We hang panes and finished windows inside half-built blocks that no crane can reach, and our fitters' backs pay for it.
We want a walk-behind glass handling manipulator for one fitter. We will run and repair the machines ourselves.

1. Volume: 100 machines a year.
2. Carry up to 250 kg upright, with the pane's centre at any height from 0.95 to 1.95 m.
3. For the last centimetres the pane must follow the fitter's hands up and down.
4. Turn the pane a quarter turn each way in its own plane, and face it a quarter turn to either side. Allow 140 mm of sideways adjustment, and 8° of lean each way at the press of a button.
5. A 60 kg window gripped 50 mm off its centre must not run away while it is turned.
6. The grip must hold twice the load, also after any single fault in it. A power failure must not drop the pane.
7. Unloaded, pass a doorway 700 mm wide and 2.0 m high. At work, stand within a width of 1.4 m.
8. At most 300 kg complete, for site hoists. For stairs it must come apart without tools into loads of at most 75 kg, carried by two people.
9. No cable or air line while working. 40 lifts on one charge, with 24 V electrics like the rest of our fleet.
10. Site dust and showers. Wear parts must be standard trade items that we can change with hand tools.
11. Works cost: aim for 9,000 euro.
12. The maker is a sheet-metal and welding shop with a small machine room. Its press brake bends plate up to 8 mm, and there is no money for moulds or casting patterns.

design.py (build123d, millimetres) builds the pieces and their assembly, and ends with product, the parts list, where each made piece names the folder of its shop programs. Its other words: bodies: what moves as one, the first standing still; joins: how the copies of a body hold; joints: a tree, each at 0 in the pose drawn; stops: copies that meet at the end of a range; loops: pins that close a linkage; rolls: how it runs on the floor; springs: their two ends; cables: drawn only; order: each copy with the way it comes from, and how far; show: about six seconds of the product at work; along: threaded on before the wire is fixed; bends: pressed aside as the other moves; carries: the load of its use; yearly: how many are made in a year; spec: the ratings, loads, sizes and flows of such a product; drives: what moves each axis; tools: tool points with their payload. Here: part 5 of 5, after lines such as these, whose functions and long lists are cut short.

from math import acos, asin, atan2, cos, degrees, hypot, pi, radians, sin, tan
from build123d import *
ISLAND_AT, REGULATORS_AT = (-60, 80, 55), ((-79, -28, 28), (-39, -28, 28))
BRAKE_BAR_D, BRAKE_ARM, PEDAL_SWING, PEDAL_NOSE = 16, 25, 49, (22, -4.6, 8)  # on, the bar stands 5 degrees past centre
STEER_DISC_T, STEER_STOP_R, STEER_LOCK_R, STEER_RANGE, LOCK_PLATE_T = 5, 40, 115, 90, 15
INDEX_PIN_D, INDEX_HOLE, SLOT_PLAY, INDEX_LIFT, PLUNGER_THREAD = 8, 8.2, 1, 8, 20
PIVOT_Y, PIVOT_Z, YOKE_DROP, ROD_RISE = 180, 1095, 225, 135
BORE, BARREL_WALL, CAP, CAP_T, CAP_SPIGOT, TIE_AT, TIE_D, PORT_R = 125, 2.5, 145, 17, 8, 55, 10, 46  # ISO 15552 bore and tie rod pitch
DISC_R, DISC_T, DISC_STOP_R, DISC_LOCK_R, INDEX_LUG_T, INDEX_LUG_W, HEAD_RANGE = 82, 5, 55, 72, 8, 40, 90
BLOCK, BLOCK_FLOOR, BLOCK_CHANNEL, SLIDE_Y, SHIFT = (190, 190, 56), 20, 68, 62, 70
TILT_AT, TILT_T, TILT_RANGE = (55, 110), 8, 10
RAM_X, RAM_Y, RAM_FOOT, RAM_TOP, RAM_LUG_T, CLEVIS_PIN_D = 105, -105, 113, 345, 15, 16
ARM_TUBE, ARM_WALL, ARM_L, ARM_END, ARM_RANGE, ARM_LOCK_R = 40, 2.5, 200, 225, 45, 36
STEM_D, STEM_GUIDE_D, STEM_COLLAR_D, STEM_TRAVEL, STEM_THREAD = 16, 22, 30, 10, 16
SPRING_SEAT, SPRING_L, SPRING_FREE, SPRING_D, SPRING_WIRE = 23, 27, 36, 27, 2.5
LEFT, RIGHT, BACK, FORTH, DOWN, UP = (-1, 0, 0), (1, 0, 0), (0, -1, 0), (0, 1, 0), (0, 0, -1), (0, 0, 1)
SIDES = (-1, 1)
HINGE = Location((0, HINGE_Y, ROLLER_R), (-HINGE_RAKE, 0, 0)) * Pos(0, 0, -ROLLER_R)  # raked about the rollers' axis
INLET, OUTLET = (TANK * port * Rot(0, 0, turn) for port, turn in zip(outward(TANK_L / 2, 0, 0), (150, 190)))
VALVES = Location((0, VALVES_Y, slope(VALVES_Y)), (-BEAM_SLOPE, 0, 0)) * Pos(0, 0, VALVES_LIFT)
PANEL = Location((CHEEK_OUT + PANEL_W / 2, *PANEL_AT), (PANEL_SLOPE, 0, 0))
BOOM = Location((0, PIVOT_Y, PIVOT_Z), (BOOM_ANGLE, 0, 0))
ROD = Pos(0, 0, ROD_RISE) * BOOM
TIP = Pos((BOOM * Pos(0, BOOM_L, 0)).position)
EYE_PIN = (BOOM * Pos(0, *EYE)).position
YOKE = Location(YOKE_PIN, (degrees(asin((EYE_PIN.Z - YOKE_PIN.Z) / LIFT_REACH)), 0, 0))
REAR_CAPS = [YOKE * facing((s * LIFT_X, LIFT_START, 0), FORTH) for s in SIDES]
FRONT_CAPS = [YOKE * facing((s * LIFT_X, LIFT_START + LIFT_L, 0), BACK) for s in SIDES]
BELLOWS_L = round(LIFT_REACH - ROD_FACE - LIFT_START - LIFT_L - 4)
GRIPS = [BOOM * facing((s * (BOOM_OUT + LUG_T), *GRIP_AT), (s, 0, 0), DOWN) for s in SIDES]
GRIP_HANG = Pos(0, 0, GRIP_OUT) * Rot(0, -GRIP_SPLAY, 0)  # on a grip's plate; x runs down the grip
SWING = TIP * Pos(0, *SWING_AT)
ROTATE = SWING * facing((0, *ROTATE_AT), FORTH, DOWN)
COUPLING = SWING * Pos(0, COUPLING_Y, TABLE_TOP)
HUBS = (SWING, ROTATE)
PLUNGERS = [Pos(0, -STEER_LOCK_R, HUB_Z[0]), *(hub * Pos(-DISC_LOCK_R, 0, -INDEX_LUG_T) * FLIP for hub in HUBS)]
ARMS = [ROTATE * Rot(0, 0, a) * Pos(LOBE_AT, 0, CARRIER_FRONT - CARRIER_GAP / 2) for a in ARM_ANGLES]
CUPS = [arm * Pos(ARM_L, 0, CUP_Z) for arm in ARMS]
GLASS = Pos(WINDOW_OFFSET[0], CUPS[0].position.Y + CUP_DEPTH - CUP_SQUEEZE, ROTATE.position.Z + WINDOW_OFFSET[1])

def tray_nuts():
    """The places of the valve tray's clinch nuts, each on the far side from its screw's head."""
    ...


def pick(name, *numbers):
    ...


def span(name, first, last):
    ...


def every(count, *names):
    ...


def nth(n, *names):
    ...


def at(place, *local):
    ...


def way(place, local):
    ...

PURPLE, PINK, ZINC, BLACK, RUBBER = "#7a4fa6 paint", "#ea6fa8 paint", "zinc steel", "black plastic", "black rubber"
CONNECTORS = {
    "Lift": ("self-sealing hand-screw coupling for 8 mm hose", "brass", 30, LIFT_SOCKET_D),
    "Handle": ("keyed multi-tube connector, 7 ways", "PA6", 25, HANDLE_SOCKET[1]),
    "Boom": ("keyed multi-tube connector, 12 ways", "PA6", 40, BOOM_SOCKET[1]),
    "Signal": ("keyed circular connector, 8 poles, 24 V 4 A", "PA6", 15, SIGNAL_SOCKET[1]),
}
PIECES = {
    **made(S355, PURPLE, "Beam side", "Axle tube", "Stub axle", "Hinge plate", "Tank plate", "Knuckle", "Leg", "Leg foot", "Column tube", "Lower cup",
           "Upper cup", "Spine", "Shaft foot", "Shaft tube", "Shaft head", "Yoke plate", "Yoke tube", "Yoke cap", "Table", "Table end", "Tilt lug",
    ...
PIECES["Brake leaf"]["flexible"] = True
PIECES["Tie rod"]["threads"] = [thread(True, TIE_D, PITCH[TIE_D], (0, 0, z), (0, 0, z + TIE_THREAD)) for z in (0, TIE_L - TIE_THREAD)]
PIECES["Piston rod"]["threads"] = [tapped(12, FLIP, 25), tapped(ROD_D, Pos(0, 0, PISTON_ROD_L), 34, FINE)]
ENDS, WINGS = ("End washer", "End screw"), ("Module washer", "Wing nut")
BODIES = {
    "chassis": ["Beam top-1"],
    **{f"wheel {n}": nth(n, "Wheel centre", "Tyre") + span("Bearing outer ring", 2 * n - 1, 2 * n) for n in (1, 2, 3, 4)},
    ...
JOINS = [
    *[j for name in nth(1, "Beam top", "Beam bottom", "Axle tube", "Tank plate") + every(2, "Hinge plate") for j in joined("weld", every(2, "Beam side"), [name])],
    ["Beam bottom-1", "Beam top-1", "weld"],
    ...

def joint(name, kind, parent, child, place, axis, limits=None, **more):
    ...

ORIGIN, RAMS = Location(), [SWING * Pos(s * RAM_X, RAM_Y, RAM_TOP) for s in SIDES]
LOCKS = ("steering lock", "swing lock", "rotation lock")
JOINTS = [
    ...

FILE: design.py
    joint("rotation", "hinge", "tilt frame", "carrier", ROTATE, UP, (-HEAD_RANGE, HEAD_RANGE), after={LOCKS[2]: INDEX_LIFT},
          holds_by=["Plunger pin-3", "Index disc-2"]),
    *[joint(name, "slide", parent, f"plunger {n}", place, UP, (0, INDEX_LIFT), holds_by=nth(n, "Plunger body", "Plunger pin"))
      for n, name, parent, place in zip((1, 2, 3), LOCKS, ("steering", "bracket", "tilt frame"), PLUNGERS)],
    *[joint(f"arm pin {n}", "slide", "carrier", f"arm pin {n}", arm * Pos(ARM_LOCK_R, 0), DOWN, (0, 58), loose=True) for n, arm in enumerate(ARMS, 1)],
    *[joint(f"arm {n}", "hinge", "carrier", f"arm {n}", arm, UP, (-ARM_RANGE, ARM_RANGE), holds_by=nth(n, "Arm lock pin", "Cup arm")) for n, arm in enumerate(ARMS, 1)],
    *[joint(f"stem {n}", "slide", f"arm {n}", f"cup {n}", arm * Pos(ARM_L, 0), DOWN, (0, STEM_TRAVEL)) for n, arm in enumerate(ARMS, 1)],
    joint("release", "slide", "cup 1", "window", ROTATE, UP, (0, 100), loose=True),  # vacuum holds it on all four cups
]

STOPS = [
    *[{"joint": f"outrigger {n}", "at": end, "between": pair} for n in (1, 2) for end, pair in ((0, nth(n, "Leg", "Leg stop")), (90, nth(n, "Leg buffer", "Beam side")))],
    *[{"joint": "steering", "at": s * STEER_RANGE, "between": ["Steering dowel-1", "Steering disc-1"]} for s in SIDES],
    *[{"joint": "parking brake", "at": end, "between": ["Pedal-1", "Fork-1"]} for end in (0, PEDAL_SWING)],
    *[{"joint": name, "at": s * HEAD_RANGE, "between": nth(n, "Stop dowel", "Index disc")} for n, name in ((1, "swing"), (2, "rotation")) for s in SIDES],
    *[{"joint": "side shift", "at": s * SHIFT, "between": ["Slide block-1", f"Stop ring-{n}"]} for s, n in ((1, 5), (-1, 6))],
    *[{"joint": f"arm {n}", "at": s * ARM_RANGE, "between": [f"Cup arm-{n}", f"Carrier post-{2 * n + k}"]} for n in (1, 2, 3, 4) for s, k in ((-1, 3), (1, 4))],
    *[{"joint": f"stem {n}", "at": end, "between": [name, f"Stem guide-{n}"]} for n in (1, 2, 3, 4)
      for end, name in ((0, f"End washer-{9 + n}"), (STEM_TRAVEL, f"Cup stem-{n}"))],
]

LOOPS = [
    {"between": ["pistons", "boom"], "at": at(Pos(EYE_PIN)), "axis": RIGHT},
    {"between": ["rod", "bracket"], "at": at(TIP, 0, 0, ROD_RISE), "axis": RIGHT},
    *[{"between": [f"tilt rod {n}", "table"], "at": at(SWING, s * RAM_X, RAM_Y, RAM_FOOT), "axis": RIGHT} for n, s in enumerate(SIDES, 1)],
]

SPRINGS = [
    *[{"copy": f"Cup spring-{n}", "from": [f"arm {n}", at(arm, ARM_L, 0, SPRING_SEAT)], "to": [f"cup {n}", at(arm, ARM_L, 0, SPRING_SEAT + SPRING_L)]}
      for n, arm in enumerate(ARMS, 1)],
    # The bellows only stretch along, and carry nothing
    *[{"copy": f"Bellows-{n}", "from": ["cylinders", at(cap, 0, 0, -2)], "to": ["pistons", at(cap, 0, 0, -2 - BELLOWS_L)]} for n, cap in enumerate(FRONT_CAPS, 1)],
]


def put(names, direction=None, travel=None, **more):
    """One step of the assembly."""
    return {"put": [names] if isinstance(names, str) else names, **({"from": list(direction), "travel": travel} if direction else {}), **more}


def sideways(names, travel, inside=False):
    """Left and right copies, listed in turn, go on from their own side."""
    return [put(names[k::2], (-s if inside else s, 0, 0), travel) for k, s in enumerate(SIDES)]


def group(name, *steps):
    return {"group": name, "steps": list(steps)}


def end_screw(n, direction):
    return [put(f"End washer-{n}", direction, 20), put(f"End screw-{n}", direction, 25)]


def wing_nuts(first, last):
    return [put(span(name, first, last), RIGHT, 30) for name in WINGS]


def bearing(n, direction, travel, rings=("Bearing outer ring", "Bearing inner ring")):
    return put(nth(n, *rings), direction, travel)


def wheel_group(n):
    out, back = (LEFT, RIGHT) if n % 2 else (RIGHT, LEFT)
    return group(f"wheel {n}", put(nth(n, "Wheel centre", "Tyre")), bearing(2 * n - 1, back, 30), put(f"Wheel spacer-{n}", out, 50), bearing(2 * n, out, 30))


def outrigger_steps(n):
    out, back = (LEFT, RIGHT) if n == 1 else (RIGHT, LEFT)
    return [
        group(f"outrigger {n}", put(f"Leg-{n}"), put(f"Knuckle-{n}", back, 30), put(f"Leg foot-{n}", out, 30),
              put(f"Bush-{2 * n - 1}", HINGE_UP, 20), put(f"Bush-{2 * n}", HINGE_DOWN, 20), put(f"Leg buffer-{n}", way(HINGE, BACK), 20),
              put(nth(n, "Roller", "Roller sleeve"), out, 30), put(f"Roller bolt-{n}", out, 70), put(f"Roller nut-{n}", back, 30)),
        put(f"@outrigger {n}", path=[way(HINGE, (0, -10, 0)), [150 * out[0], 0, 0]]), put(f"Outrigger pin-{n}", HINGE_UP, 130), *end_screw(n, HINGE_DOWN),
        put(f"Leg lock pin-{n}", HINGE_UP, 135),
    ]


def cylinder_steps(n):
    forth, back, ties = way(YOKE, FORTH), way(YOKE, BACK), (4 * n - 3, 4 * n)
    return [
        group(f"piston {n}", put(f"Piston rod-{n}"), put(f"Piston-{n}", back, 20), put(f"Bonded seal-{n}", back, 20), put(f"Piston screw-{n}", back, 60),
              put(f"Piston seal-{n}", back, 20), put(f"Wear band-{n}", in_place="opened")),
        group(f"front cap {n}", put(f"Front cap-{n}"), put(f"Rod gland-{n}", forth, 40), put(f"Rod bush-{n}", forth, 40), put(f"Rod seal-{n}", back, 20),
              put(f"Stop ring-{n + 2}", back, 20), put(f"Cap seal-{n + 2}", back, 20)),
        group(f"cylinder {n}", put(f"Rear cap-{n}"), put(f"Stop ring-{n}", forth, 20), put(f"Cap seal-{n}", forth, 20), put(f"Barrel-{n}", forth, 20),
              put(f"@piston {n}", forth, 120), put(f"@front cap {n}", forth, 460), put(span("Tie rod", *ties), forth, 430),
              put(span("Tie nut", *ties), back, 25), put(span("Tie nut", ties[0] + 8, ties[1] + 8), forth, 25),
              put(f"Blocking valve-{n}", back, 25), put(f"Silencer-{n}", forth, 25), put(f"Bellows-{n}", forth, 420)),
        group(f"eye {n}", put(f"Piston eye-{n}"), put(f"Eye nut-{n}", back, 50)),
    ]


def spindle_steps(n):
    (out, back, side), rings = (way(HUBS[n - 1], local) for local in (UP, DOWN, RIGHT)), ("Spindle bearing cup", "Spindle bearing cone")
    return [put(f"Stop dowel-{n}", out, 20), bearing(2 * n - 1, out, 40, rings), put(f"Lip seal-{n}", out, 20), put(f"Spindle-{n}", out, 130),
            bearing(2 * n, back, 70, rings), put(f"Locknut-{n}", back, 50), put(f"Locknut screw-{n}", side, 30), put(f"Hub plug-{n}", side, 15),
            put(f"Hub cap-{n}", back, 20), put(nth(n + 1, "Plunger body", "Plunger pin"), back, 35)]


def arm_group(n):
    out, back = way(ARMS[n - 1], RIGHT), way(ARMS[n - 1], LEFT)
    return group(f"arm {n}", put(f"Cup arm-{n}"), put(f"Bow plate-{n}", out, 20), put(f"Stem guide-{n}", FORTH, 50),
                 put(span("Stem bush", 2 * n - 1, 2 * n), BACK, 65), put(f"Bow handle-{n}", out, 20),
                 put(span("Bow screw", 2 * n - 1, 2 * n), back, 20), put(f"Cup spring-{n}", FORTH, 30), put(f"Cup stem-{n}", FORTH, 80), *end_screw(9 + n, BACK))


HINGE_UP, HINGE_DOWN, OFF_PANEL, UNDER_PANEL = way(HINGE, UP), way(HINGE, DOWN), way(PANEL, UP), way(PANEL, DOWN)
OFF_TRAY, OFF_BOOM, UNDER_BOOM = way(VALVES, UP), way(BOOM, UP), way(BOOM, DOWN)
UP_TRAY, DOWN_TRAY, ALONG_LIFT, BEHIND_LIFT = way(VALVES, BACK), way(VALVES, FORTH), way(YOKE, FORTH), way(YOKE, BACK)
ORDER = [
    # Chassis
    put("Beam top-1"), put(every(2, "Box nut"), DOWN, 10), *sideways(every(2, "Beam side"), 20), put("Beam bottom-1", DOWN, 200), put("Axle tube-1", DOWN, 60), *sideways(every(2, "Stub axle"), 30),
    put("Tank plate-1", UP, 20), put("Hinge plate-2", HINGE_UP, 20), put(every(2, "Leg stop"), HINGE_DOWN, 20), put("Hinge plate-1", HINGE_DOWN, 20),
    *sideways(every(2, "Pump shelf"), 20), put(every(4, "Cover post"), UP, 20), put(every(4, "Tray post"), OFF_TRAY, 20),
    *[wheel_group(n) for n in (1, 2, 3, 4)],
    put("@wheel 1", LEFT, 70), *end_screw(8, LEFT), put("@wheel 2", RIGHT, 70), *end_screw(9, RIGHT), *outrigger_steps(1), *outrigger_steps(2),
    # Power pack
    group("tank", put("Tank-1"), put("Inlet valve-1", LEFT, 20), put("Tank elbow-1", RIGHT, 20), put("Relief valve-1", UP, 20), put("Drain cock-1", DOWN, 20),
          put("Tank gauge-1", FORTH, 20)),
    put("@tank", UP, 30), put(every(4, "Tank screw"), DOWN, 25),
    put(every(8, "Shelf nut"), DOWN, 10), put(every(8, "Rubber mount"), UP, 20), put(nth(1, "Compressor", "Vacuum pump"), UP, 160), put(every(8, "Pump screw"), UP, 15),
    put("Control box-1", UP, 130), put(every(2, "Box screw"), UP, 70), put("Relay board-1", UP, 130), put(every(4, "Board screw"), UP, 60),
    put("Box lid-1", UP, 80), put(every(4, "Box lid screw"), UP, 20), put(every(2, "Cable gland"), UP, 20),
    group("pump cover", put("Pump cover-1"), put("Edge grommet-1", BACK, 15)), put("@pump cover", UP, 70), put(every(4, "Cover screw"), UP, 20),
    group("valve tray", put("Valve tray-1"), *[put(f"Valve tray nut-{n}", way(VALVES * nut, UP), 10) for n, nut in enumerate(tray_nuts(), 1)]),
    put("@valve tray", OFF_TRAY, 30), put(every(4, "Valve tray screw"), OFF_TRAY, 20),
    put(nth(1, "Floor clip", "Front clip"), OFF_TRAY, 20), put(pick("Clip screw", 1, 3), OFF_TRAY, 20), put("Wall clip-1", LEFT, 20), put("Clip screw-2", LEFT, 20),
    *[group(f"manifold {n}", put(f"Manifold-{n}"), put(f"Check valve-{n}", DOWN_TRAY, 20), put(f"Vacuum filter-{n}", UP_TRAY, 20)) for n in (1, 2)],
    put("@manifold 1", OFF_TRAY, 160), put("@manifold 2", OFF_TRAY, 160), put(every(4, "Manifold screw"), OFF_TRAY, 60),
    put(every(2, "Vacuum reserve", "Vacuum switch"), OFF_TRAY, 130),
    put(nth(1, "Valve island", "Contactor", "Main fuse", "Terminal block", "Balance regulator", "Load regulator"), OFF_TRAY, 160), put(every(12, "Floor screw"), OFF_TRAY, 20),
    group("filter regulator", put(nth(1, "Filter regulator", "Regulator knob")), put("Supply tee-1", FORTH, 20)),
    group("stop valve", put(nth(1, "Stop valve", "Stop button")), put("Hose union-1", BACK, 20)),
    group("pressure switch", put("Pressure switch-1"), put("Hose union-2", FORTH, 20), put("Hose union-3", BACK, 20)),
    put("@filter regulator", LEFT, 20), put("@stop valve", LEFT, 20), put("@pressure switch", LEFT, 20),
    put(nth(1, "Charger", "Isolator", "Alarm", "Load limiter"), RIGHT, 20), put(span("Wall screw", 1, 6), LEFT, 55), put(span("Wall screw", 7, 14), RIGHT, 55),
    group("socket plate", put("Socket plate-1"), put([f"{name} socket-1" for name in CONNECTORS] + ["Lift socket-2"], UP_TRAY, 35)),
    put("@socket plate", UP_TRAY, 40), *sideways(every(4, "Socket plate screw"), 20), put([f"{name} plug-1" for name in CONNECTORS] + ["Lift plug-2"], UP_TRAY, 15),
    group("valve lid", put("Valve lid-1"), put("Edge grommet-2", UP_TRAY, 15)),
    put("@valve lid", OFF_TRAY, 40), put(span("Lid screw", 1, 2), LEFT, 15), put(span("Lid screw", 3, 4), RIGHT, 15),
    # Column
    group("fork", put("Fork-1"), put("Shaft foot-1", UP, 20), put("Shaft tube-1", UP, 30), put("Shaft head-1", UP, 30)),
    group("brake bar", put("Brake bar-1"), *sideways(every(2, "Brake roller"), 55)),
    group("pedal", put("Pedal-1"), put("@brake bar", DOWN, 40), *sideways(every(2, "Brake bar screw"), 20)),
    group("steering", put("@fork"), put("Steering seal-1", UP, 1000), put(nth(1, "Steering bearing cup", "Steering bearing cone"), UP, 1000), put("@pedal", DOWN, 160),
          put(span("Pedal washer", 1, 4), FORTH, 130), put(every(2, "Wave washer"), FORTH, 130), *sideways(every(2, "Pedal screw"), 30),
          *sideways(every(2, "Pedal nut"), 20, inside=True), put("Brake leaf-1", DOWN, 160), put(every(2, "Leaf screw"), DOWN, 15),
          put("@wheel 3", FORTH, 220), put("@wheel 4", FORTH, 220),
          put(every(2, "Fork spacer") + ["Axle spacer-1"], DOWN, 130), put("Rear axle-1", LEFT, 230), *end_screw(3, RIGHT)),
    group("handle", put("Handle tube-1"), put(every(2, "Handle plate"), FORTH, 30), put("Lock plate-1", DOWN, 20), put("Long grip-1", DOWN, 230),
          put("Button valve-1", DOWN, 230), put(nth(1, "Balance control", "Control knob"), DOWN, 200), put("Short grip-1", DOWN, 130)),
    group("handle hub", put("Handle hub-1"), put("Steering dowel-1", DOWN, 30)),
    group("column", put("Column tube-1"), put("Spine-1", FORTH, 30), put("Spine web-1", DOWN, 10), put("Spine web-2", UP, 50),
          put(every(2, "Tray bearer"), BACK, 30), *sideways(every(4, "Bearer rib"), 200),
          put("Lower cup-1", DOWN, 40), put("Upper cup-1", UP, 80), put("@steering", DOWN, 1000),
          bearing(9, UP, 150), put("Steering disc-1", UP, 130), put(every(3, "Disc screw"), UP, 20),
          put("Steering spacer-1", UP, 130), put("@handle hub", UP, 130), put("@handle", BACK, 100), put(every(4, "Handle bolt"), LEFT, 70),
          put(every(4, "Handle nut"), RIGHT, 20), put(nth(1, "Plunger body", "Plunger pin"), UP, 70)),
    put("@column", BACK, 150), put(every(2, "Beam pin"), LEFT, 120), *wing_nuts(1, 2),
    # Boom
    *cylinder_steps(1), *cylinder_steps(2),
    group("lift", put("Yoke tube-1"), *sideways(every(2, "Yoke cap"), 20), put(every(2, "Yoke plate"), BEHIND_LIFT, 20), put("Yoke boss-1", LEFT, 90),
          *sideways(every(2, "Parking coupling"), 20), put("@cylinder 1", ALONG_LIFT, 60), put("@cylinder 2", ALONG_LIFT, 60), put(every(4, "Yoke screw"), BEHIND_LIFT, 80),
          put("@eye 1", ALONG_LIFT, 40), put("@eye 2", ALONG_LIFT, 40)),
    *[group(f"grip {n}", put(f"Grip plate-{n}"), put(f"Grip tube-{n}", way(place, UP), 20), put(f"Boom grip-{n}", way(place * GRIP_HANG, RIGHT), 120)) for n, place in enumerate(GRIPS, 1)],
    *[group(f"boom side {n}", put(f"Boom side-{n}"), put(pick("Carry nut", n, n + 2), inside, 10)) for n, inside in ((1, RIGHT), (2, LEFT))],
    group("boom", put("Boom bottom-1"), put(every(2, "Sensor nut"), OFF_BOOM, 10), *sideways(["@boom side 1", "@boom side 2"], 20), put("Boom top-1", OFF_BOOM, 20), put("Main boss-1", LEFT, 90),
          *sideways(every(2, "Boom lug"), 20), put("Eye boss-1", LEFT, 130), put("Angle sensor-1", UNDER_BOOM, 20),
          put(every(2, "Sensor screw"), UNDER_BOOM, 20), put("Grommet-1", OFF_BOOM, 15),
          *sideways(every(2, "Carry plate"), 20), *sideways(every(4, "Carry screw"), 20)),
    *[group(f"flange {n}", put(f"Pivot flange-{n}"), put(f"Main bush-{n}", RIGHT if n % 2 else LEFT, 25)) for n in (1, 2, 3, 4)],
    group("rod", put("Levelling rod-1"), put("Rod nut-1", way(ROD, BACK), 50), put("Rod nut-2", way(ROD, FORTH), 50),
          put("Rod end-1", way(ROD, BACK), 40), put("Rod end-2", way(ROD, FORTH), 40)),
    group("bracket", put("Hub-1"), put("Index lug-1", LEFT, 20), put("Index block-1", UP, 20),
          put("Bracket plate-1", BACK, 20), put("Bracket web-1", DOWN, 60), put("Bracket web-2", UP, 90),
          put("Bracket plate-2", RIGHT, 30), put("Tip boss-1", LEFT, 70), *sideways(span("Bush", 5, 6), 20), *spindle_steps(1)),
    group("boom module", put("Cheek web-1"), *sideways(every(2, "Cheek"), 20), put("Gauge panel-1", RIGHT, 20), put("@boom", FORTH, 120), put("Main pin-1", LEFT, 130),
          put("@lift", UNDER_BOOM, 150), put("Main pin-2", LEFT, 130), *[put(f"@flange {n}", LEFT if n % 2 else RIGHT, 25) for n in (1, 2, 3, 4)],
          put(span("Flange screw", 1, 6) + span("Flange screw", 13, 18), LEFT, 25), put(span("Flange screw", 7, 12) + span("Flange screw", 19, 24), RIGHT, 25),
          put(every(2, "Vacuum gauge") + nth(1, "Grip lamp", "Release button"), OFF_PANEL, 40), put(every(2, "Gauge elbow", "Panel nut"), UNDER_PANEL, 35),
          put("Eye pin-1", LEFT, 185), *end_screw(5, RIGHT), put("@grip 1", LEFT, 20), put("@grip 2", RIGHT, 20),
          put(span("Grip screw", 1, 2), LEFT, 20), put(span("Grip screw", 3, 4), RIGHT, 20),
          put("@bracket", FORTH, 80), put("Tip pin-1", LEFT, 105), *wing_nuts(5, 5), put("@rod", OFF_BOOM, 160),
          put(every(2, "Root spacer", "Head spacer"), UP, 60), put("Rod root pin-1", LEFT, 110), *end_screw(4, RIGHT), put("Rod head pin-1", LEFT, 90), *wing_nuts(6, 6)),
    put("@boom module", FORTH, 70), put(every(2, "Cheek pin"), LEFT, 130), *wing_nuts(3, 4),
    # Head
    group("slide block", put("Slide block-1"), *sideways(every(4, "Ball bushing"), 75),
          put(span("Bushing screw", 1, 2), BACK, 15), put(span("Bushing screw", 3, 4), FORTH, 15)),
    put("Index disc-1", UP, 20), put("@slide block", UP, 20), put(every(4, "Block screw"), UP, 60),
    group("table", put("Table-1"), put(every(2, "Table end"), DOWN, 20), put(every(2, "Tilt lug", "Ram lug"), UP, 20), *sideways(span("Stop ring", 5, 8), 20, inside=True),
          put("Head coupling-1", UP, 20), put(every(2, "Coupling screw"), UP, 30)),
    put("@table", UP, 70), put(every(2, "Slide shaft"), LEFT, 370), *sideways(every(4, "Shaft washer"), 20), *sideways(every(4, "Shaft screw"), 30), put("Clamp knob-1", BACK, 50),
    *[arm_group(n) for n in (1, 2, 3, 4)],
    group("carrier", put("Rear carrier-1"), put("Carrier hub-1", FORTH, 20), *[put(f"@arm {n}", FORTH, 40) for n in (1, 2, 3, 4)], put(every(12, "Carrier post"), FORTH, 50),
          put("Front carrier-1", FORTH, 60), put(every(4, "Arm lock pin"), BACK, 65),  # the pins line the plates up before the screws are tightened
          put(span("Post screw", 1, 12), BACK, 25), put(span("Post screw", 13, 24), FORTH, 25),
          put(every(2, "Vacuum tee"), FORTH, 20), put(every(2, "Tee screw"), FORTH, 30),
          *[step for n in (1, 2, 3, 4) for step in (put(nth(n, "Cup plate", "Cup seal"), FORTH, 30), put(f"Cup elbow-{n}", BACK, 15))]),
    group("tilt frame", put("Rotation hub-1"), put("Rotation lug-1", UP, 20), put("Rotation block-1", FORTH, 20),
          *sideways(every(2, "Tilt plate"), 20), *sideways(span("Bush", 7, 8), 20), *spindle_steps(2), put("Drag knob-1", BACK, 25), put(nth(1, "Drag pad", "Drag lining"), FORTH, 15),
          put("Drag label-1", RIGHT, 15)),
    put("@tilt frame", UP, 60), put("Tilt pin-1", LEFT, 135), *end_screw(6, RIGHT),
    *[put(nth(n, "Tilt cylinder", "Tilt rod"), UP, 60) for n in (1, 2)], *sideways(every(2, "Clevis pin"), 45), put(every(2, "Clevis clip"), BACK, 30),
    put(every(2, "Ram spacer") + ["Tilt spacer-1"], UP, 50), put("Cross pin-1", LEFT, 250), *end_screw(7, RIGHT),
    put("Index disc-2", FORTH, 20), put("@carrier", FORTH, 30), put(every(4, "Carrier washer"), FORTH, 20), put(every(4, "Carrier screw"), FORTH, 80),
    # Batteries, and the work
    *[step for n in (1, 2) for step in (
        group(f"battery tray {n}", put(f"Battery tray-{n}"), *sideways(span("Tray nut", 4 * n - 3, 4 * n), 10, inside=True),
              put(span("Guard nut", 2 * n - 1, 2 * n), DOWN, 10)),
        put(f"@battery tray {n}", BACK, 200), *sideways(span("Tray screw", 4 * n - 3, 4 * n), 20), put(f"Battery-{n}", BACK, 200),
        put(nth(n, "Plus post", "Minus post"), UP, 15), put(nth(n, "Terminal fuse", "Terminal boot"), UP, 30),
        group(f"guard {n}", put(f"Battery guard-{n}"), put(span("Battery pad", 2 * n - 1, 2 * n), DOWN, 15)),
        put(f"@guard {n}", BACK, 200), put(span("Guard screw", 2 * n - 1, 2 * n), UP, 15))],
    put(["Window frame-1"] + every(2, "Window gasket", "Window pane"), FORTH, 100),
]


def cable(d, *stops):
    """A black cable or hose. Each stop names a body, a place on it, and the points that are passed there."""
    spots = [(body, (place * Pos(point)).position) for body, place, *points in stops for point in points]
    legs = [b - a for (_, a), (_, b) in zip(spots, spots[1:])]
    ways = [legs[0], *(a / a.length ** 2 + b / b.length ** 2 for a, b in zip(legs, legs[1:])), legs[-1]]
    return {"d": d, "finish": RUBBER,
            "through": [[body, [round(v, 1) for v in spot], [round(v, 3) for v in along.normalized()]] for (body, spot), along in zip(spots, ways)]}


def fixed(*points):
    return "chassis", ORIGIN, *points


def in_tray(*points):
    return "chassis", VALVES, *points


def cup_hose(n, *points):
    """From a tee across the carrier, and along arm n to its cup."""
    return cable(6, ("carrier", ROTATE, *points), (f"arm {n}", ARMS[n - 1], (-30, 92, 38), (55, 108, 46)), (f"cup {n}", CUPS[n - 1], (-74, 55, 6), (-54, 55, 6)))

POWER_LEADS = [
    # The link between the batteries
    cable(12, fixed((-140, -138, 789), (-140, -128, 789), (-148, -50, 798), (-150, 46, 755), (-150, 87, 638), (-150, 62, 545), (-150, 0, 521), (-140, -128, 514), (-140, -138, 514))),
    # Plus to the fuse, the isolator, the contactor and the compressor
    cable(10, fixed((140, -138, 789), (140, -128, 789), (135, -80, 812), (120, -20, 850), (95, 50, 800), (50, 100, 650)),
          in_tray((-20, -205, 40), (-39, -150, 20), (-39, -137, 20))),
    cable(8, in_tray((-39, -100, 30), (-39, -100, 42), (-7, -100, 89), (68, -85, 75), (93, -116, 59), (93, -159, 62), (93, -171, 62), (87, -228, 67), (133, -263, 26)),
          fixed((148, 129, 498), (120, 185, 498), (120, 195, 498))),
    cable(8, fixed((136, 195, 480), (136, 185, 480), (137, 134, 490)), in_tray((105, -235, 22), (10, -220, 18), (-60, -185, 30), (-77, -148, 35), (-77, -138, 35))),
    cable(8, in_tray((-85, -103, 80), (-85, -101, 92), (-92, -67, 128), (-96, 60, 102), (-90, 175, 70)),
          fixed((-70, 560, 305), (-75, 650, 292), (-115, 720, 266), (-122, 725, 256))),
    # Minus to the terminal block and the compressor
    cable(10, fixed((140, -138, 514), (140, -128, 514), (136, -19, 522), (95, 81, 500)), in_tray((82, -190, 12), (82, -171, 12), (82, -159, 12), (82, -132, 12))),
    cable(8, in_tray((83, -88, 12), (83, -78, 12), (93, -28, 12), (95, 100, 12), (91, 172, 16)),
          fixed((61, 500, 280), (-10, 550, 275), (-58, 620, 265), (-80, 690, 232), (-92, 698, 226))),
]

CONTROL_LEADS = [
    # The board's loom and the vacuum pump's lead
    cable(8, fixed((0, 690, 223), (0, 690, 261), (0, 689, 278), (0, 663, 311), (5, 601, 305), (47, 520, 306)),
          in_tray((90, 179, 34), (93, 100, 24), (92, -29, 26), (76, -78, 26), (76, -88, 26))),
    cable(7, fixed((0, 750, 223), (0, 750, 271), (0, 750, 280), (22, 750, 314), (90, 748, 295), (120, 745, 258), (122, 745, 248))),
    # From the terminal block to both vacuum switches, the valve island, the fuse and contactor, the charger and the alarm
    cable(4, in_tray((35, -96, 47), (35, -95, 57), (28, -20, 120), (30, 40, 130), (53, 62, 135), (65, 73, 120), (66, 75, 112))),
    cable(4, in_tray((22, -96, 47), (22, -95, 57), (16, -20, 127), (14, 22, 121), (14, 25, 112))),
    cable(5, in_tray((-6, -88, 12), (-6, -78, 12), (-14, -19, 12), (-11, 24, 12), (-22, 62, 12), (-25, 64, 12))),
    cable(6, in_tray((-11, -122, 41), (-55, -122, 41))),
    cable(6, in_tray((60, -132, 24), (60, -142, 24), (62, -180, 31), (100, -205, 8)), fixed((124, 140, 462), (126, 200, 425), (125, 255, 415), (125, 265, 415))),
    cable(4, in_tray((72, -122, 47), (72, -123, 55), (80, -170, 80), (110, -190, 82)), fixed((124, 215, 562), (125, 256, 545), (125, 267, 511), (125, 267, 500))),
    # To the pressure switch, the load limiter and the signal socket
    cable(4, in_tray((10, -96, 47), (10, -95, 57), (-16, -20, 88), (-24, 100, 80), (-60, 190, 92), (-108, 192, 105)), fixed((-117, 481, 368), (-118, 473, 370))),
    cable(6, in_tray((40, -88, 12), (40, -78, 12), (40, -2, 8), (40, 159, 12), (40, 171, 12), (56, 217, 33), (87, 227, 81)), fixed((122, 484, 355), (122, 473, 356))),
    cable(5, in_tray((47, -100, 47), (47, -100, 57), (45, -112, 104), (43, -142, 118), (43, -150, 118))),
    # The stop button's break contact, in series with the contactor's coil
    cable(4, fixed((-113, 182, 472), (-113, 175, 472)), in_tray((-126, -199, 6), (-79, -195, 28), (-90, -146, 20), (-90, -138, 20))),
    # From the signal plug to the grip lamp, the gauges' contacts, which lie in series, and the angle sensor
    cable(4, in_tray((47, -210, 118), (47, -218, 118)), fixed((62, 138, 670), (84, 128, 800), (80, 160, 890)), ("chassis", PANEL, (0, -32, -42), (0, -32, -32))),
    cable(4, in_tray((43, -210, 122), (43, -218, 122)), fixed((62, 146, 675), (94, 140, 800), (106, 165, 930)),
          ("chassis", PANEL, (44, 14, 0), (28, 14, 18), (20, 14, 20))),
    cable(4, ("chassis", PANEL, (0, 34, 20), (0, 44, 20))),
    cable(4, in_tray((39, -210, 118), (39, -218, 118)), fixed((30, 123, 700), (20, 102, 820), (20, 110, 950)),
          ("boom", BOOM, (20, -20, -78), (20, 60, -61), (20, 75, -61))),
]

HOSES = [
    # Compressor to the tank's check valve, and the line by which the pressure switch unloads it at each stop
    cable(8, fixed((-154, 560, 309), (-162, 560, 308), (-204, 579, 271), (-206, 640, 200), (-206, 730, 178), (-235, 860, 222)),
          ("chassis", INLET, (120, 0, 18), (95, 0, 18))),
    cable(4, fixed((-127, 495, 335), (-127, 501, 335), (-164, 526, 320), (-208, 560, 262), (-214, 635, 200), (-214, 730, 182), (-247, 865, 230)),
          ("chassis", INLET, (60, 0, 46), (18, 0, 51), (2, 0, 37), (0, 0, 31))),
    # Tank, filter regulator, stop valve and valve island; the pressure switch reads the tank at the regulator's tee
    cable(8, ("chassis", OUTLET, (24, 0, 14), (45, 0, 14)),
          fixed((240, 950, 305), (130, 885, 292), (-30, 855, 300), (-62, 780, 308), (-65, 610, 312), (-110, 545, 372), (-150, 490, 420), (-148, 410, 452), (-127, 320, 455), (-127, 308, 455))),
    cable(6, fixed((-127, 300, 431), (-127, 300, 421), (-127, 325, 360), (-127, 385, 335), (-127, 395, 335))),
    cable(8, fixed((-127, 244, 455), (-127, 224, 455))),
    cable(8, fixed((-127, 160, 455), (-127, 152, 456), (-125, 114, 487)),
          in_tray((-95, -222, 62), (-62, -170, 82), (-56, -100, 92), (-66, -30, 121), (-63, 21, 115), (-85, 42, 72), (-85, 42, 63))),
    # To and from the regulators for the empty and the loaded balance
    *[cable(6, in_tray((x, -7, z), (x, 32, z))) for x, _, _ in REGULATORS_AT for z in (16, 28)],
    # To the sockets of both lift hoses, the handle's loom and the boom's loom
    cable(8, in_tray((-78, 61, 63), (-78, 60, 75), (-79, 7, 125), (-76, -135, 118), (-76, -150, 118))),
    cable(8, in_tray((-64, 61, 63), (-64, 60, 75), (-58, 5, 138), (10, -65, 140), (70, -110, 124), (76, -140, 118), (76, -150, 118))),
    cable(8, in_tray((-52, 80, 63), (-52, 79, 75), (-48, 20, 124), (-42, -135, 120), (-42, -150, 120))),
    cable(14, in_tray((-38, 112, 63), (-38, 110, 73), (-36, 89, 113), (-34, 35, 134), (-18, -50, 120), (4, -135, 118), (4, -150, 118))),
    # The handle's pilot to the load regulator, and the lift's pressure to the limiter
    cable(4, in_tray((-35, -150, 113), (-35, -140, 112), (-36, -60, 98), (-39, -29, 74), (-39, -28, 66))),
    cable(4, in_tray((-35, 128, 20), (-35, 136, 20), (0, 176, 24), (112, 231, 47)), fixed((120, 482, 328), (120, 473, 328))),
    # From their plugs to the lift cylinders
    cable(8, in_tray((-76, -210, 118), (-76, -220, 118)), fixed((-62, 122, 690), (-65, 140, 785)),
          ("cylinders", YOKE, (-70, 50, -78), (-73, 160, -129), (-73, 198, -92), (-73, 200, -78))),
    cable(8, in_tray((76, -210, 118), (76, -220, 118)), fixed((70, 122, 690), (67, 140, 785)),
          ("cylinders", YOKE, (70, 50, -78), (73, 160, -129), (73, 198, -92), (73, 200, -78))),
    # From the boom's plug, the pilots that open their blocking valves
    cable(4, in_tray((-6, -210, 124), (-6, -218, 124)), fixed((-40, 135, 690), (-56, 152, 782)),
          ("cylinders", YOKE, (-64, 58, -66), (-71, 135, -58), (-73, 177, -46), (-73, 187, -46))),
    cable(4, in_tray((8, -210, 130), (8, -218, 130)), fixed((42, 148, 690), (56, 154, 782)),
          ("cylinders", YOKE, (64, 58, -66), (71, 135, -58), (73, 177, -46), (73, 187, -46))),
    # Each gauge reads its own pair of cups, by a line that comes back from the head in the boom's loom; and the second release button's line
    cable(4, in_tray((14, -210, 124), (14, -218, 124)), fixed((44, 129, 700), (58, 110, 790), (60, 112, 880)),
          ("chassis", PANEL, (-17, -35, -21), (-13, -9, -21), (-8, 0, -21))),
    cable(4, in_tray((16, -210, 117), (16, -218, 117)), fixed((50, 117, 700), (78, 110, 790), (89, 112, 880)),
          ("chassis", PANEL, (18, -30, -21), (13, 41, -21), (8, 50, -21))),
    cable(4, in_tray((13, -210, 110), (13, -218, 110)), fixed((44, 108, 700), (68, 118, 800), (72, 132, 870)), ("chassis", PANEL, (0, -70, -42), (0, -70, -32))),
    # The pilot lines from the handle
    cable(4, ("steering", ORIGIN, (125, -128, 1035), (125, -118, 1035), (125, -91, 1058), (125, -114, 1083), (125, -119, 1083))),
    cable(8, ("steering", ORIGIN, (108, -119, 1083), (106, -111, 1083), (49, -77, 1090), (-20, -55, 1080)),
          fixed((-39, -5, 1020), (-39, 8, 900), (-42, 8, 780), (-48, 45, 700), (-44, 120, 636)), in_tray((-40, -220, 118), (-40, -210, 118))),
    # Vacuum pump to both check valves, and both filters to the grip valves
    cable(6, fixed((130, 520, 296), (130, 510, 296), (96, 472, 313)), in_tray((67, 168, 30), (66, 148, 22), (66, 140, 22))),
    cable(6, fixed((110, 520, 292), (110, 511, 292), (63, 474, 296)), in_tray((19, 171, 27), (14, 148, 22), (14, 140, 22))),
    cable(6, in_tray((14, -44, 22), (14, -50, 22), (12, -81, 41), (7, -68, 81), (-5, -12, 93), (-28, 31, 91), (-34, 41, 70), (-34, 42, 63))),
    cable(6, in_tray((66, -44, 22), (66, -50, 22), (53, -83, 41), (9, -55, 76), (-20, -5, 96), (-40, 32, 90), (-45, 41, 70), (-45, 42, 63))),
    # The head's loom of two vacuum, two gauge and two tilt hoses, through the boom; a loop beside the bracket pays out for swing and side shift
    cable(14, in_tray((2, -210, 117), (2, -222, 117)), fixed((0, 118, 700), (0, 100, 820), (0, 103, 950), (0, 140, 1015)),
          ("boom", BOOM, (0, -20, -35), (0, 40, -33), (0, 400, -24), (0, 640, -24), (-13, 793, 13), (1, 808, 49), (39, 832, 84), (77, 940, 61)),
          ("bracket", TIP, (83, 6, -29), (88, 110, -42), (100, 151, 33), (87, 113, 135)), ("table", SWING, (36, -171, 89), (0, -104, 98), (0, -90, 98))),
    # From its coupling to both ends of each tilt cylinder, and through the rotation spindle to the tees
    *[cable(4, ("table", COUPLING, (s * 13, -3, 22), (s * 13, -4, 32)), (f"tilt cylinder {n}", SWING, (s * 16, -140, 165), (s * 18, -146, 208), (s * 46, -131, 215), (s * 57, -130, 215)))
      for n, s in enumerate(SIDES, 1)],
    *[cable(4, ("table", COUPLING, (s * 8, -9, 22), (s * 8, -10, 32)), (f"tilt cylinder {n}", SWING, (s * 30, -190, 225), (s * 68, -196, 298), (s * 80, -161, 311), (s * 80, -153, 311)))
      for n, s in enumerate(SIDES, 1)],
    *[cable(6, ("table", COUPLING, (-s * 4, 4, 22), (-s * 4, 3, 25)), ("tilt frame", ROTATE, (8, s * 7, -215), (-18, s * 7, -193), (-7, s * 4, -154), (0, s * 4, -140)),
            ("carrier", ROTATE, (0, s * 4, -110), (0, s * 4, -20), (0, s * 4, 30), (0, s * 4, 58), (0, s * 15, 81), (0, s * 36, 88), (0, s * 67, 78), (0, s * 72, 77))) for s in SIDES],
    # Each tee feeds two opposite cups
    cup_hose(1, (18, 85, 77), (28, 85, 77), (68, 125, 78)),
    cup_hose(2, (-18, -85, 77), (-28, -85, 77), (-135, -75, 90), (-190, 30, 86)),
    cup_hose(3, (-18, 85, 77), (-28, 85, 77), (-88, 10, 77), (-70, -115, 77)),
    cup_hose(4, (18, -85, 77), (28, -85, 77), (120, -72, 78)),
]


AIR_BAR, PAYLOAD_KG, WINDOW_KG = 7, 250, 61
LIFT_N = round(2 * pi * BORE ** 2 / 4 * AIR_BAR / 10, -2)  # both pistons; about 3.8 kN m on the level boom
TILT_NM = round(2 * pi * (80 ** 2 - 20 ** 2) / 4 * AIR_BAR / 10 * (TILT_AT[0] - RAM_Y) / 1000, -1)  # both cylinders, pulling
# Load chart, with the outriggers out, any swing and a margin of 1.5 against tipping:
#   boom angle   -30  -15  level  +15  +30  +45 and higher
#   load, kg     175  135  125    135  175  250
# The load limiter holds it to the chart. It compares the lift's pressure with the chart at the boom's angle; at the limit it sounds the alarm and shuts
# the valve of the move that led there, and the way back stays open. If the boom runs away upward, it selects the empty balance.
# A pane that breaks away still kicks the boom: 125 kg lost on the level boom lift it by 360, and only from +45 with the full load does it reach its buffers.
# Empty, it stands on a slope of 16 degrees; the outriggers fold only for doorways, and then it stands on 10 with the boom at +30 or lower.
# The parking brake acts on the steering wheels alone; loaded, the machine is parked on level floors only.
# At the alarm's -65 kPa the cups hold 5.6 kN in shear on dry glass, over twice the full load; one circuit alone holds twice 140 kg.
LOAD_POINT = [0, GLASS.position.Y, ROTATE.position.Z]

product = {
    "name": "Mobile glass handling manipulator",
    "yearly": 100,
    "pieces": PIECES,
    "bodies": BODIES,
    "joins": JOINS,
    "joints": JOINTS,
    "stops": STOPS,
    "loops": LOOPS,
    "springs": SPRINGS,
    "bends": [["Brake leaf-1", piece] for piece in ["Brake bar-1"] + every(2, "Brake roller")],
    "rolls": {"along": FORTH, "wheels": [[f"wheel {n}", f"Tyre-{n}"] for n in (1, 2, 3, 4)] + [[f"roller {n}", f"Roller-{n}"] for n in (1, 2)]},
    "drives": [
        # Each drive is a pair of cylinders, of which one is named, and peak is at the tank's 9 bar
        # Their brakes are the blocking valves; those of the single-acting lift keep it from sinking, but not from rising.
        {"joint": "lift stroke", "by": ["Barrel-1", "Piston-1"], "rated": LIFT_N, "peak": round(LIFT_N * 9 / AIR_BAR, -2), "speed": 50, "brake": True},
        {"joint": "tilt", "by": ["Tilt cylinder-1", "Tilt rod-1"], "rated": TILT_NM, "peak": round(TILT_NM * 9 / AIR_BAR, -1), "speed": 5, "brake": True},
    ],
    "tools": [{"on": "Front carrier-1", "at": LOAD_POINT, "payload_kg": PAYLOAD_KG}],
    "carries": [{"on": every(4, "Cup plate"), "newtons": round((PAYLOAD_KG - WINDOW_KG) * 9.81)}],  # with the window, the rated load
    # Supply rails and what hangs on them:
    # - 24 V, 40 A, from both batteries in series, each fused at its plus, through the main fuse and the isolator, in 10 mm2: the contactor, and behind it
    #   the compressor (15 A, 35 A starting).
    # - 24 V, 7.5 A, from the isolator through a fused way of the terminal block, the board's loom and the board's first fuse: the vacuum pump (2.5 A, its own
    #   lead), on the rest contact of a relay that both vacuum switches, in series, hold in. A broken lead leaves the pump running.
    # - 24 V, 2 A, from the board's second fuse: the load limiter, the angle sensor and the lower and select valves (0.25 A); the contactor's coil (0.3 A)
    #   through the pressure switch and the stop button's break contact; and the grip relay, which both gauges' contacts, in series, hold in.
    #   That relay lights the grip lamp, feeds the raise valve of the loaded balance (0.1 A) and holds the alarm off. Weak cups, a broken lead, a blown fuse
    #   or a battery under 21 V drop it; lowering stays free, and so does the empty boom.
    # - The alarm sounds from its own cell, and is armed while the grip valves are open.
    # - The charger gives 24 V, 5 A, to the main fuse's output through the other fused way, and to minus. Its mains cord plugs in only while it charges.
    # - Air, 8 to 9 bar, from the tank through the filter regulator and the stop valve to the valve island: lift and tilt cylinders, and the handle's pilots.
    #   The tank holds one full stroke with any load of the chart, and the compressor refills it in a minute or two.
    #   The stop button vents this line and the pilots, so that the blocking valves shut, and stops the compressor; vacuum and alarm stay alive.
    # - Vacuum, -75 to -80 kPa, from the pump through two manifolds and two grip valves, each to a pair of opposite cups. The grip valves keep their place
    #   without air, and release only with the handle's lever and the panel's button both held, and the lift down to its empty pressure.
    # Lugs and most push-in fittings aren't drawn
    "cables": POWER_LEADS + CONTROL_LEADS + HOSES,
    "order": ORDER,
    "show": [
        {"move": {"lift": -40, "tilt": 6}, "seconds": 1.5},
        {"move": {"roll": 400, "tilt": 0, "swing lock": INDEX_LIFT, "rotation lock": INDEX_LIFT, "shift clamp": 180}, "seconds": 1},
        {"move": {"lift": 10, "rotation": 90}, "seconds": 2},
        {"move": {"swing": 35, "side shift": 70}, "seconds": 1.2},
        {"move": {"swing": 0, "side shift": 0, "rotation": 0, "lift": 0, "roll": 0}, "seconds": 1.8},
    ],
    "spec": {
        "grams": 215000,
        "volts": 24,
        "watts": 420,
        "flows": [{"of": "air", "bar": AIR_BAR, "in": at(cap, 0, PORT_R, CAP_T - 4), "out": at(cap, 0, PORT_R, CAP_T + 60), "bore": 6} for cap in REAR_CAPS],
    },
}
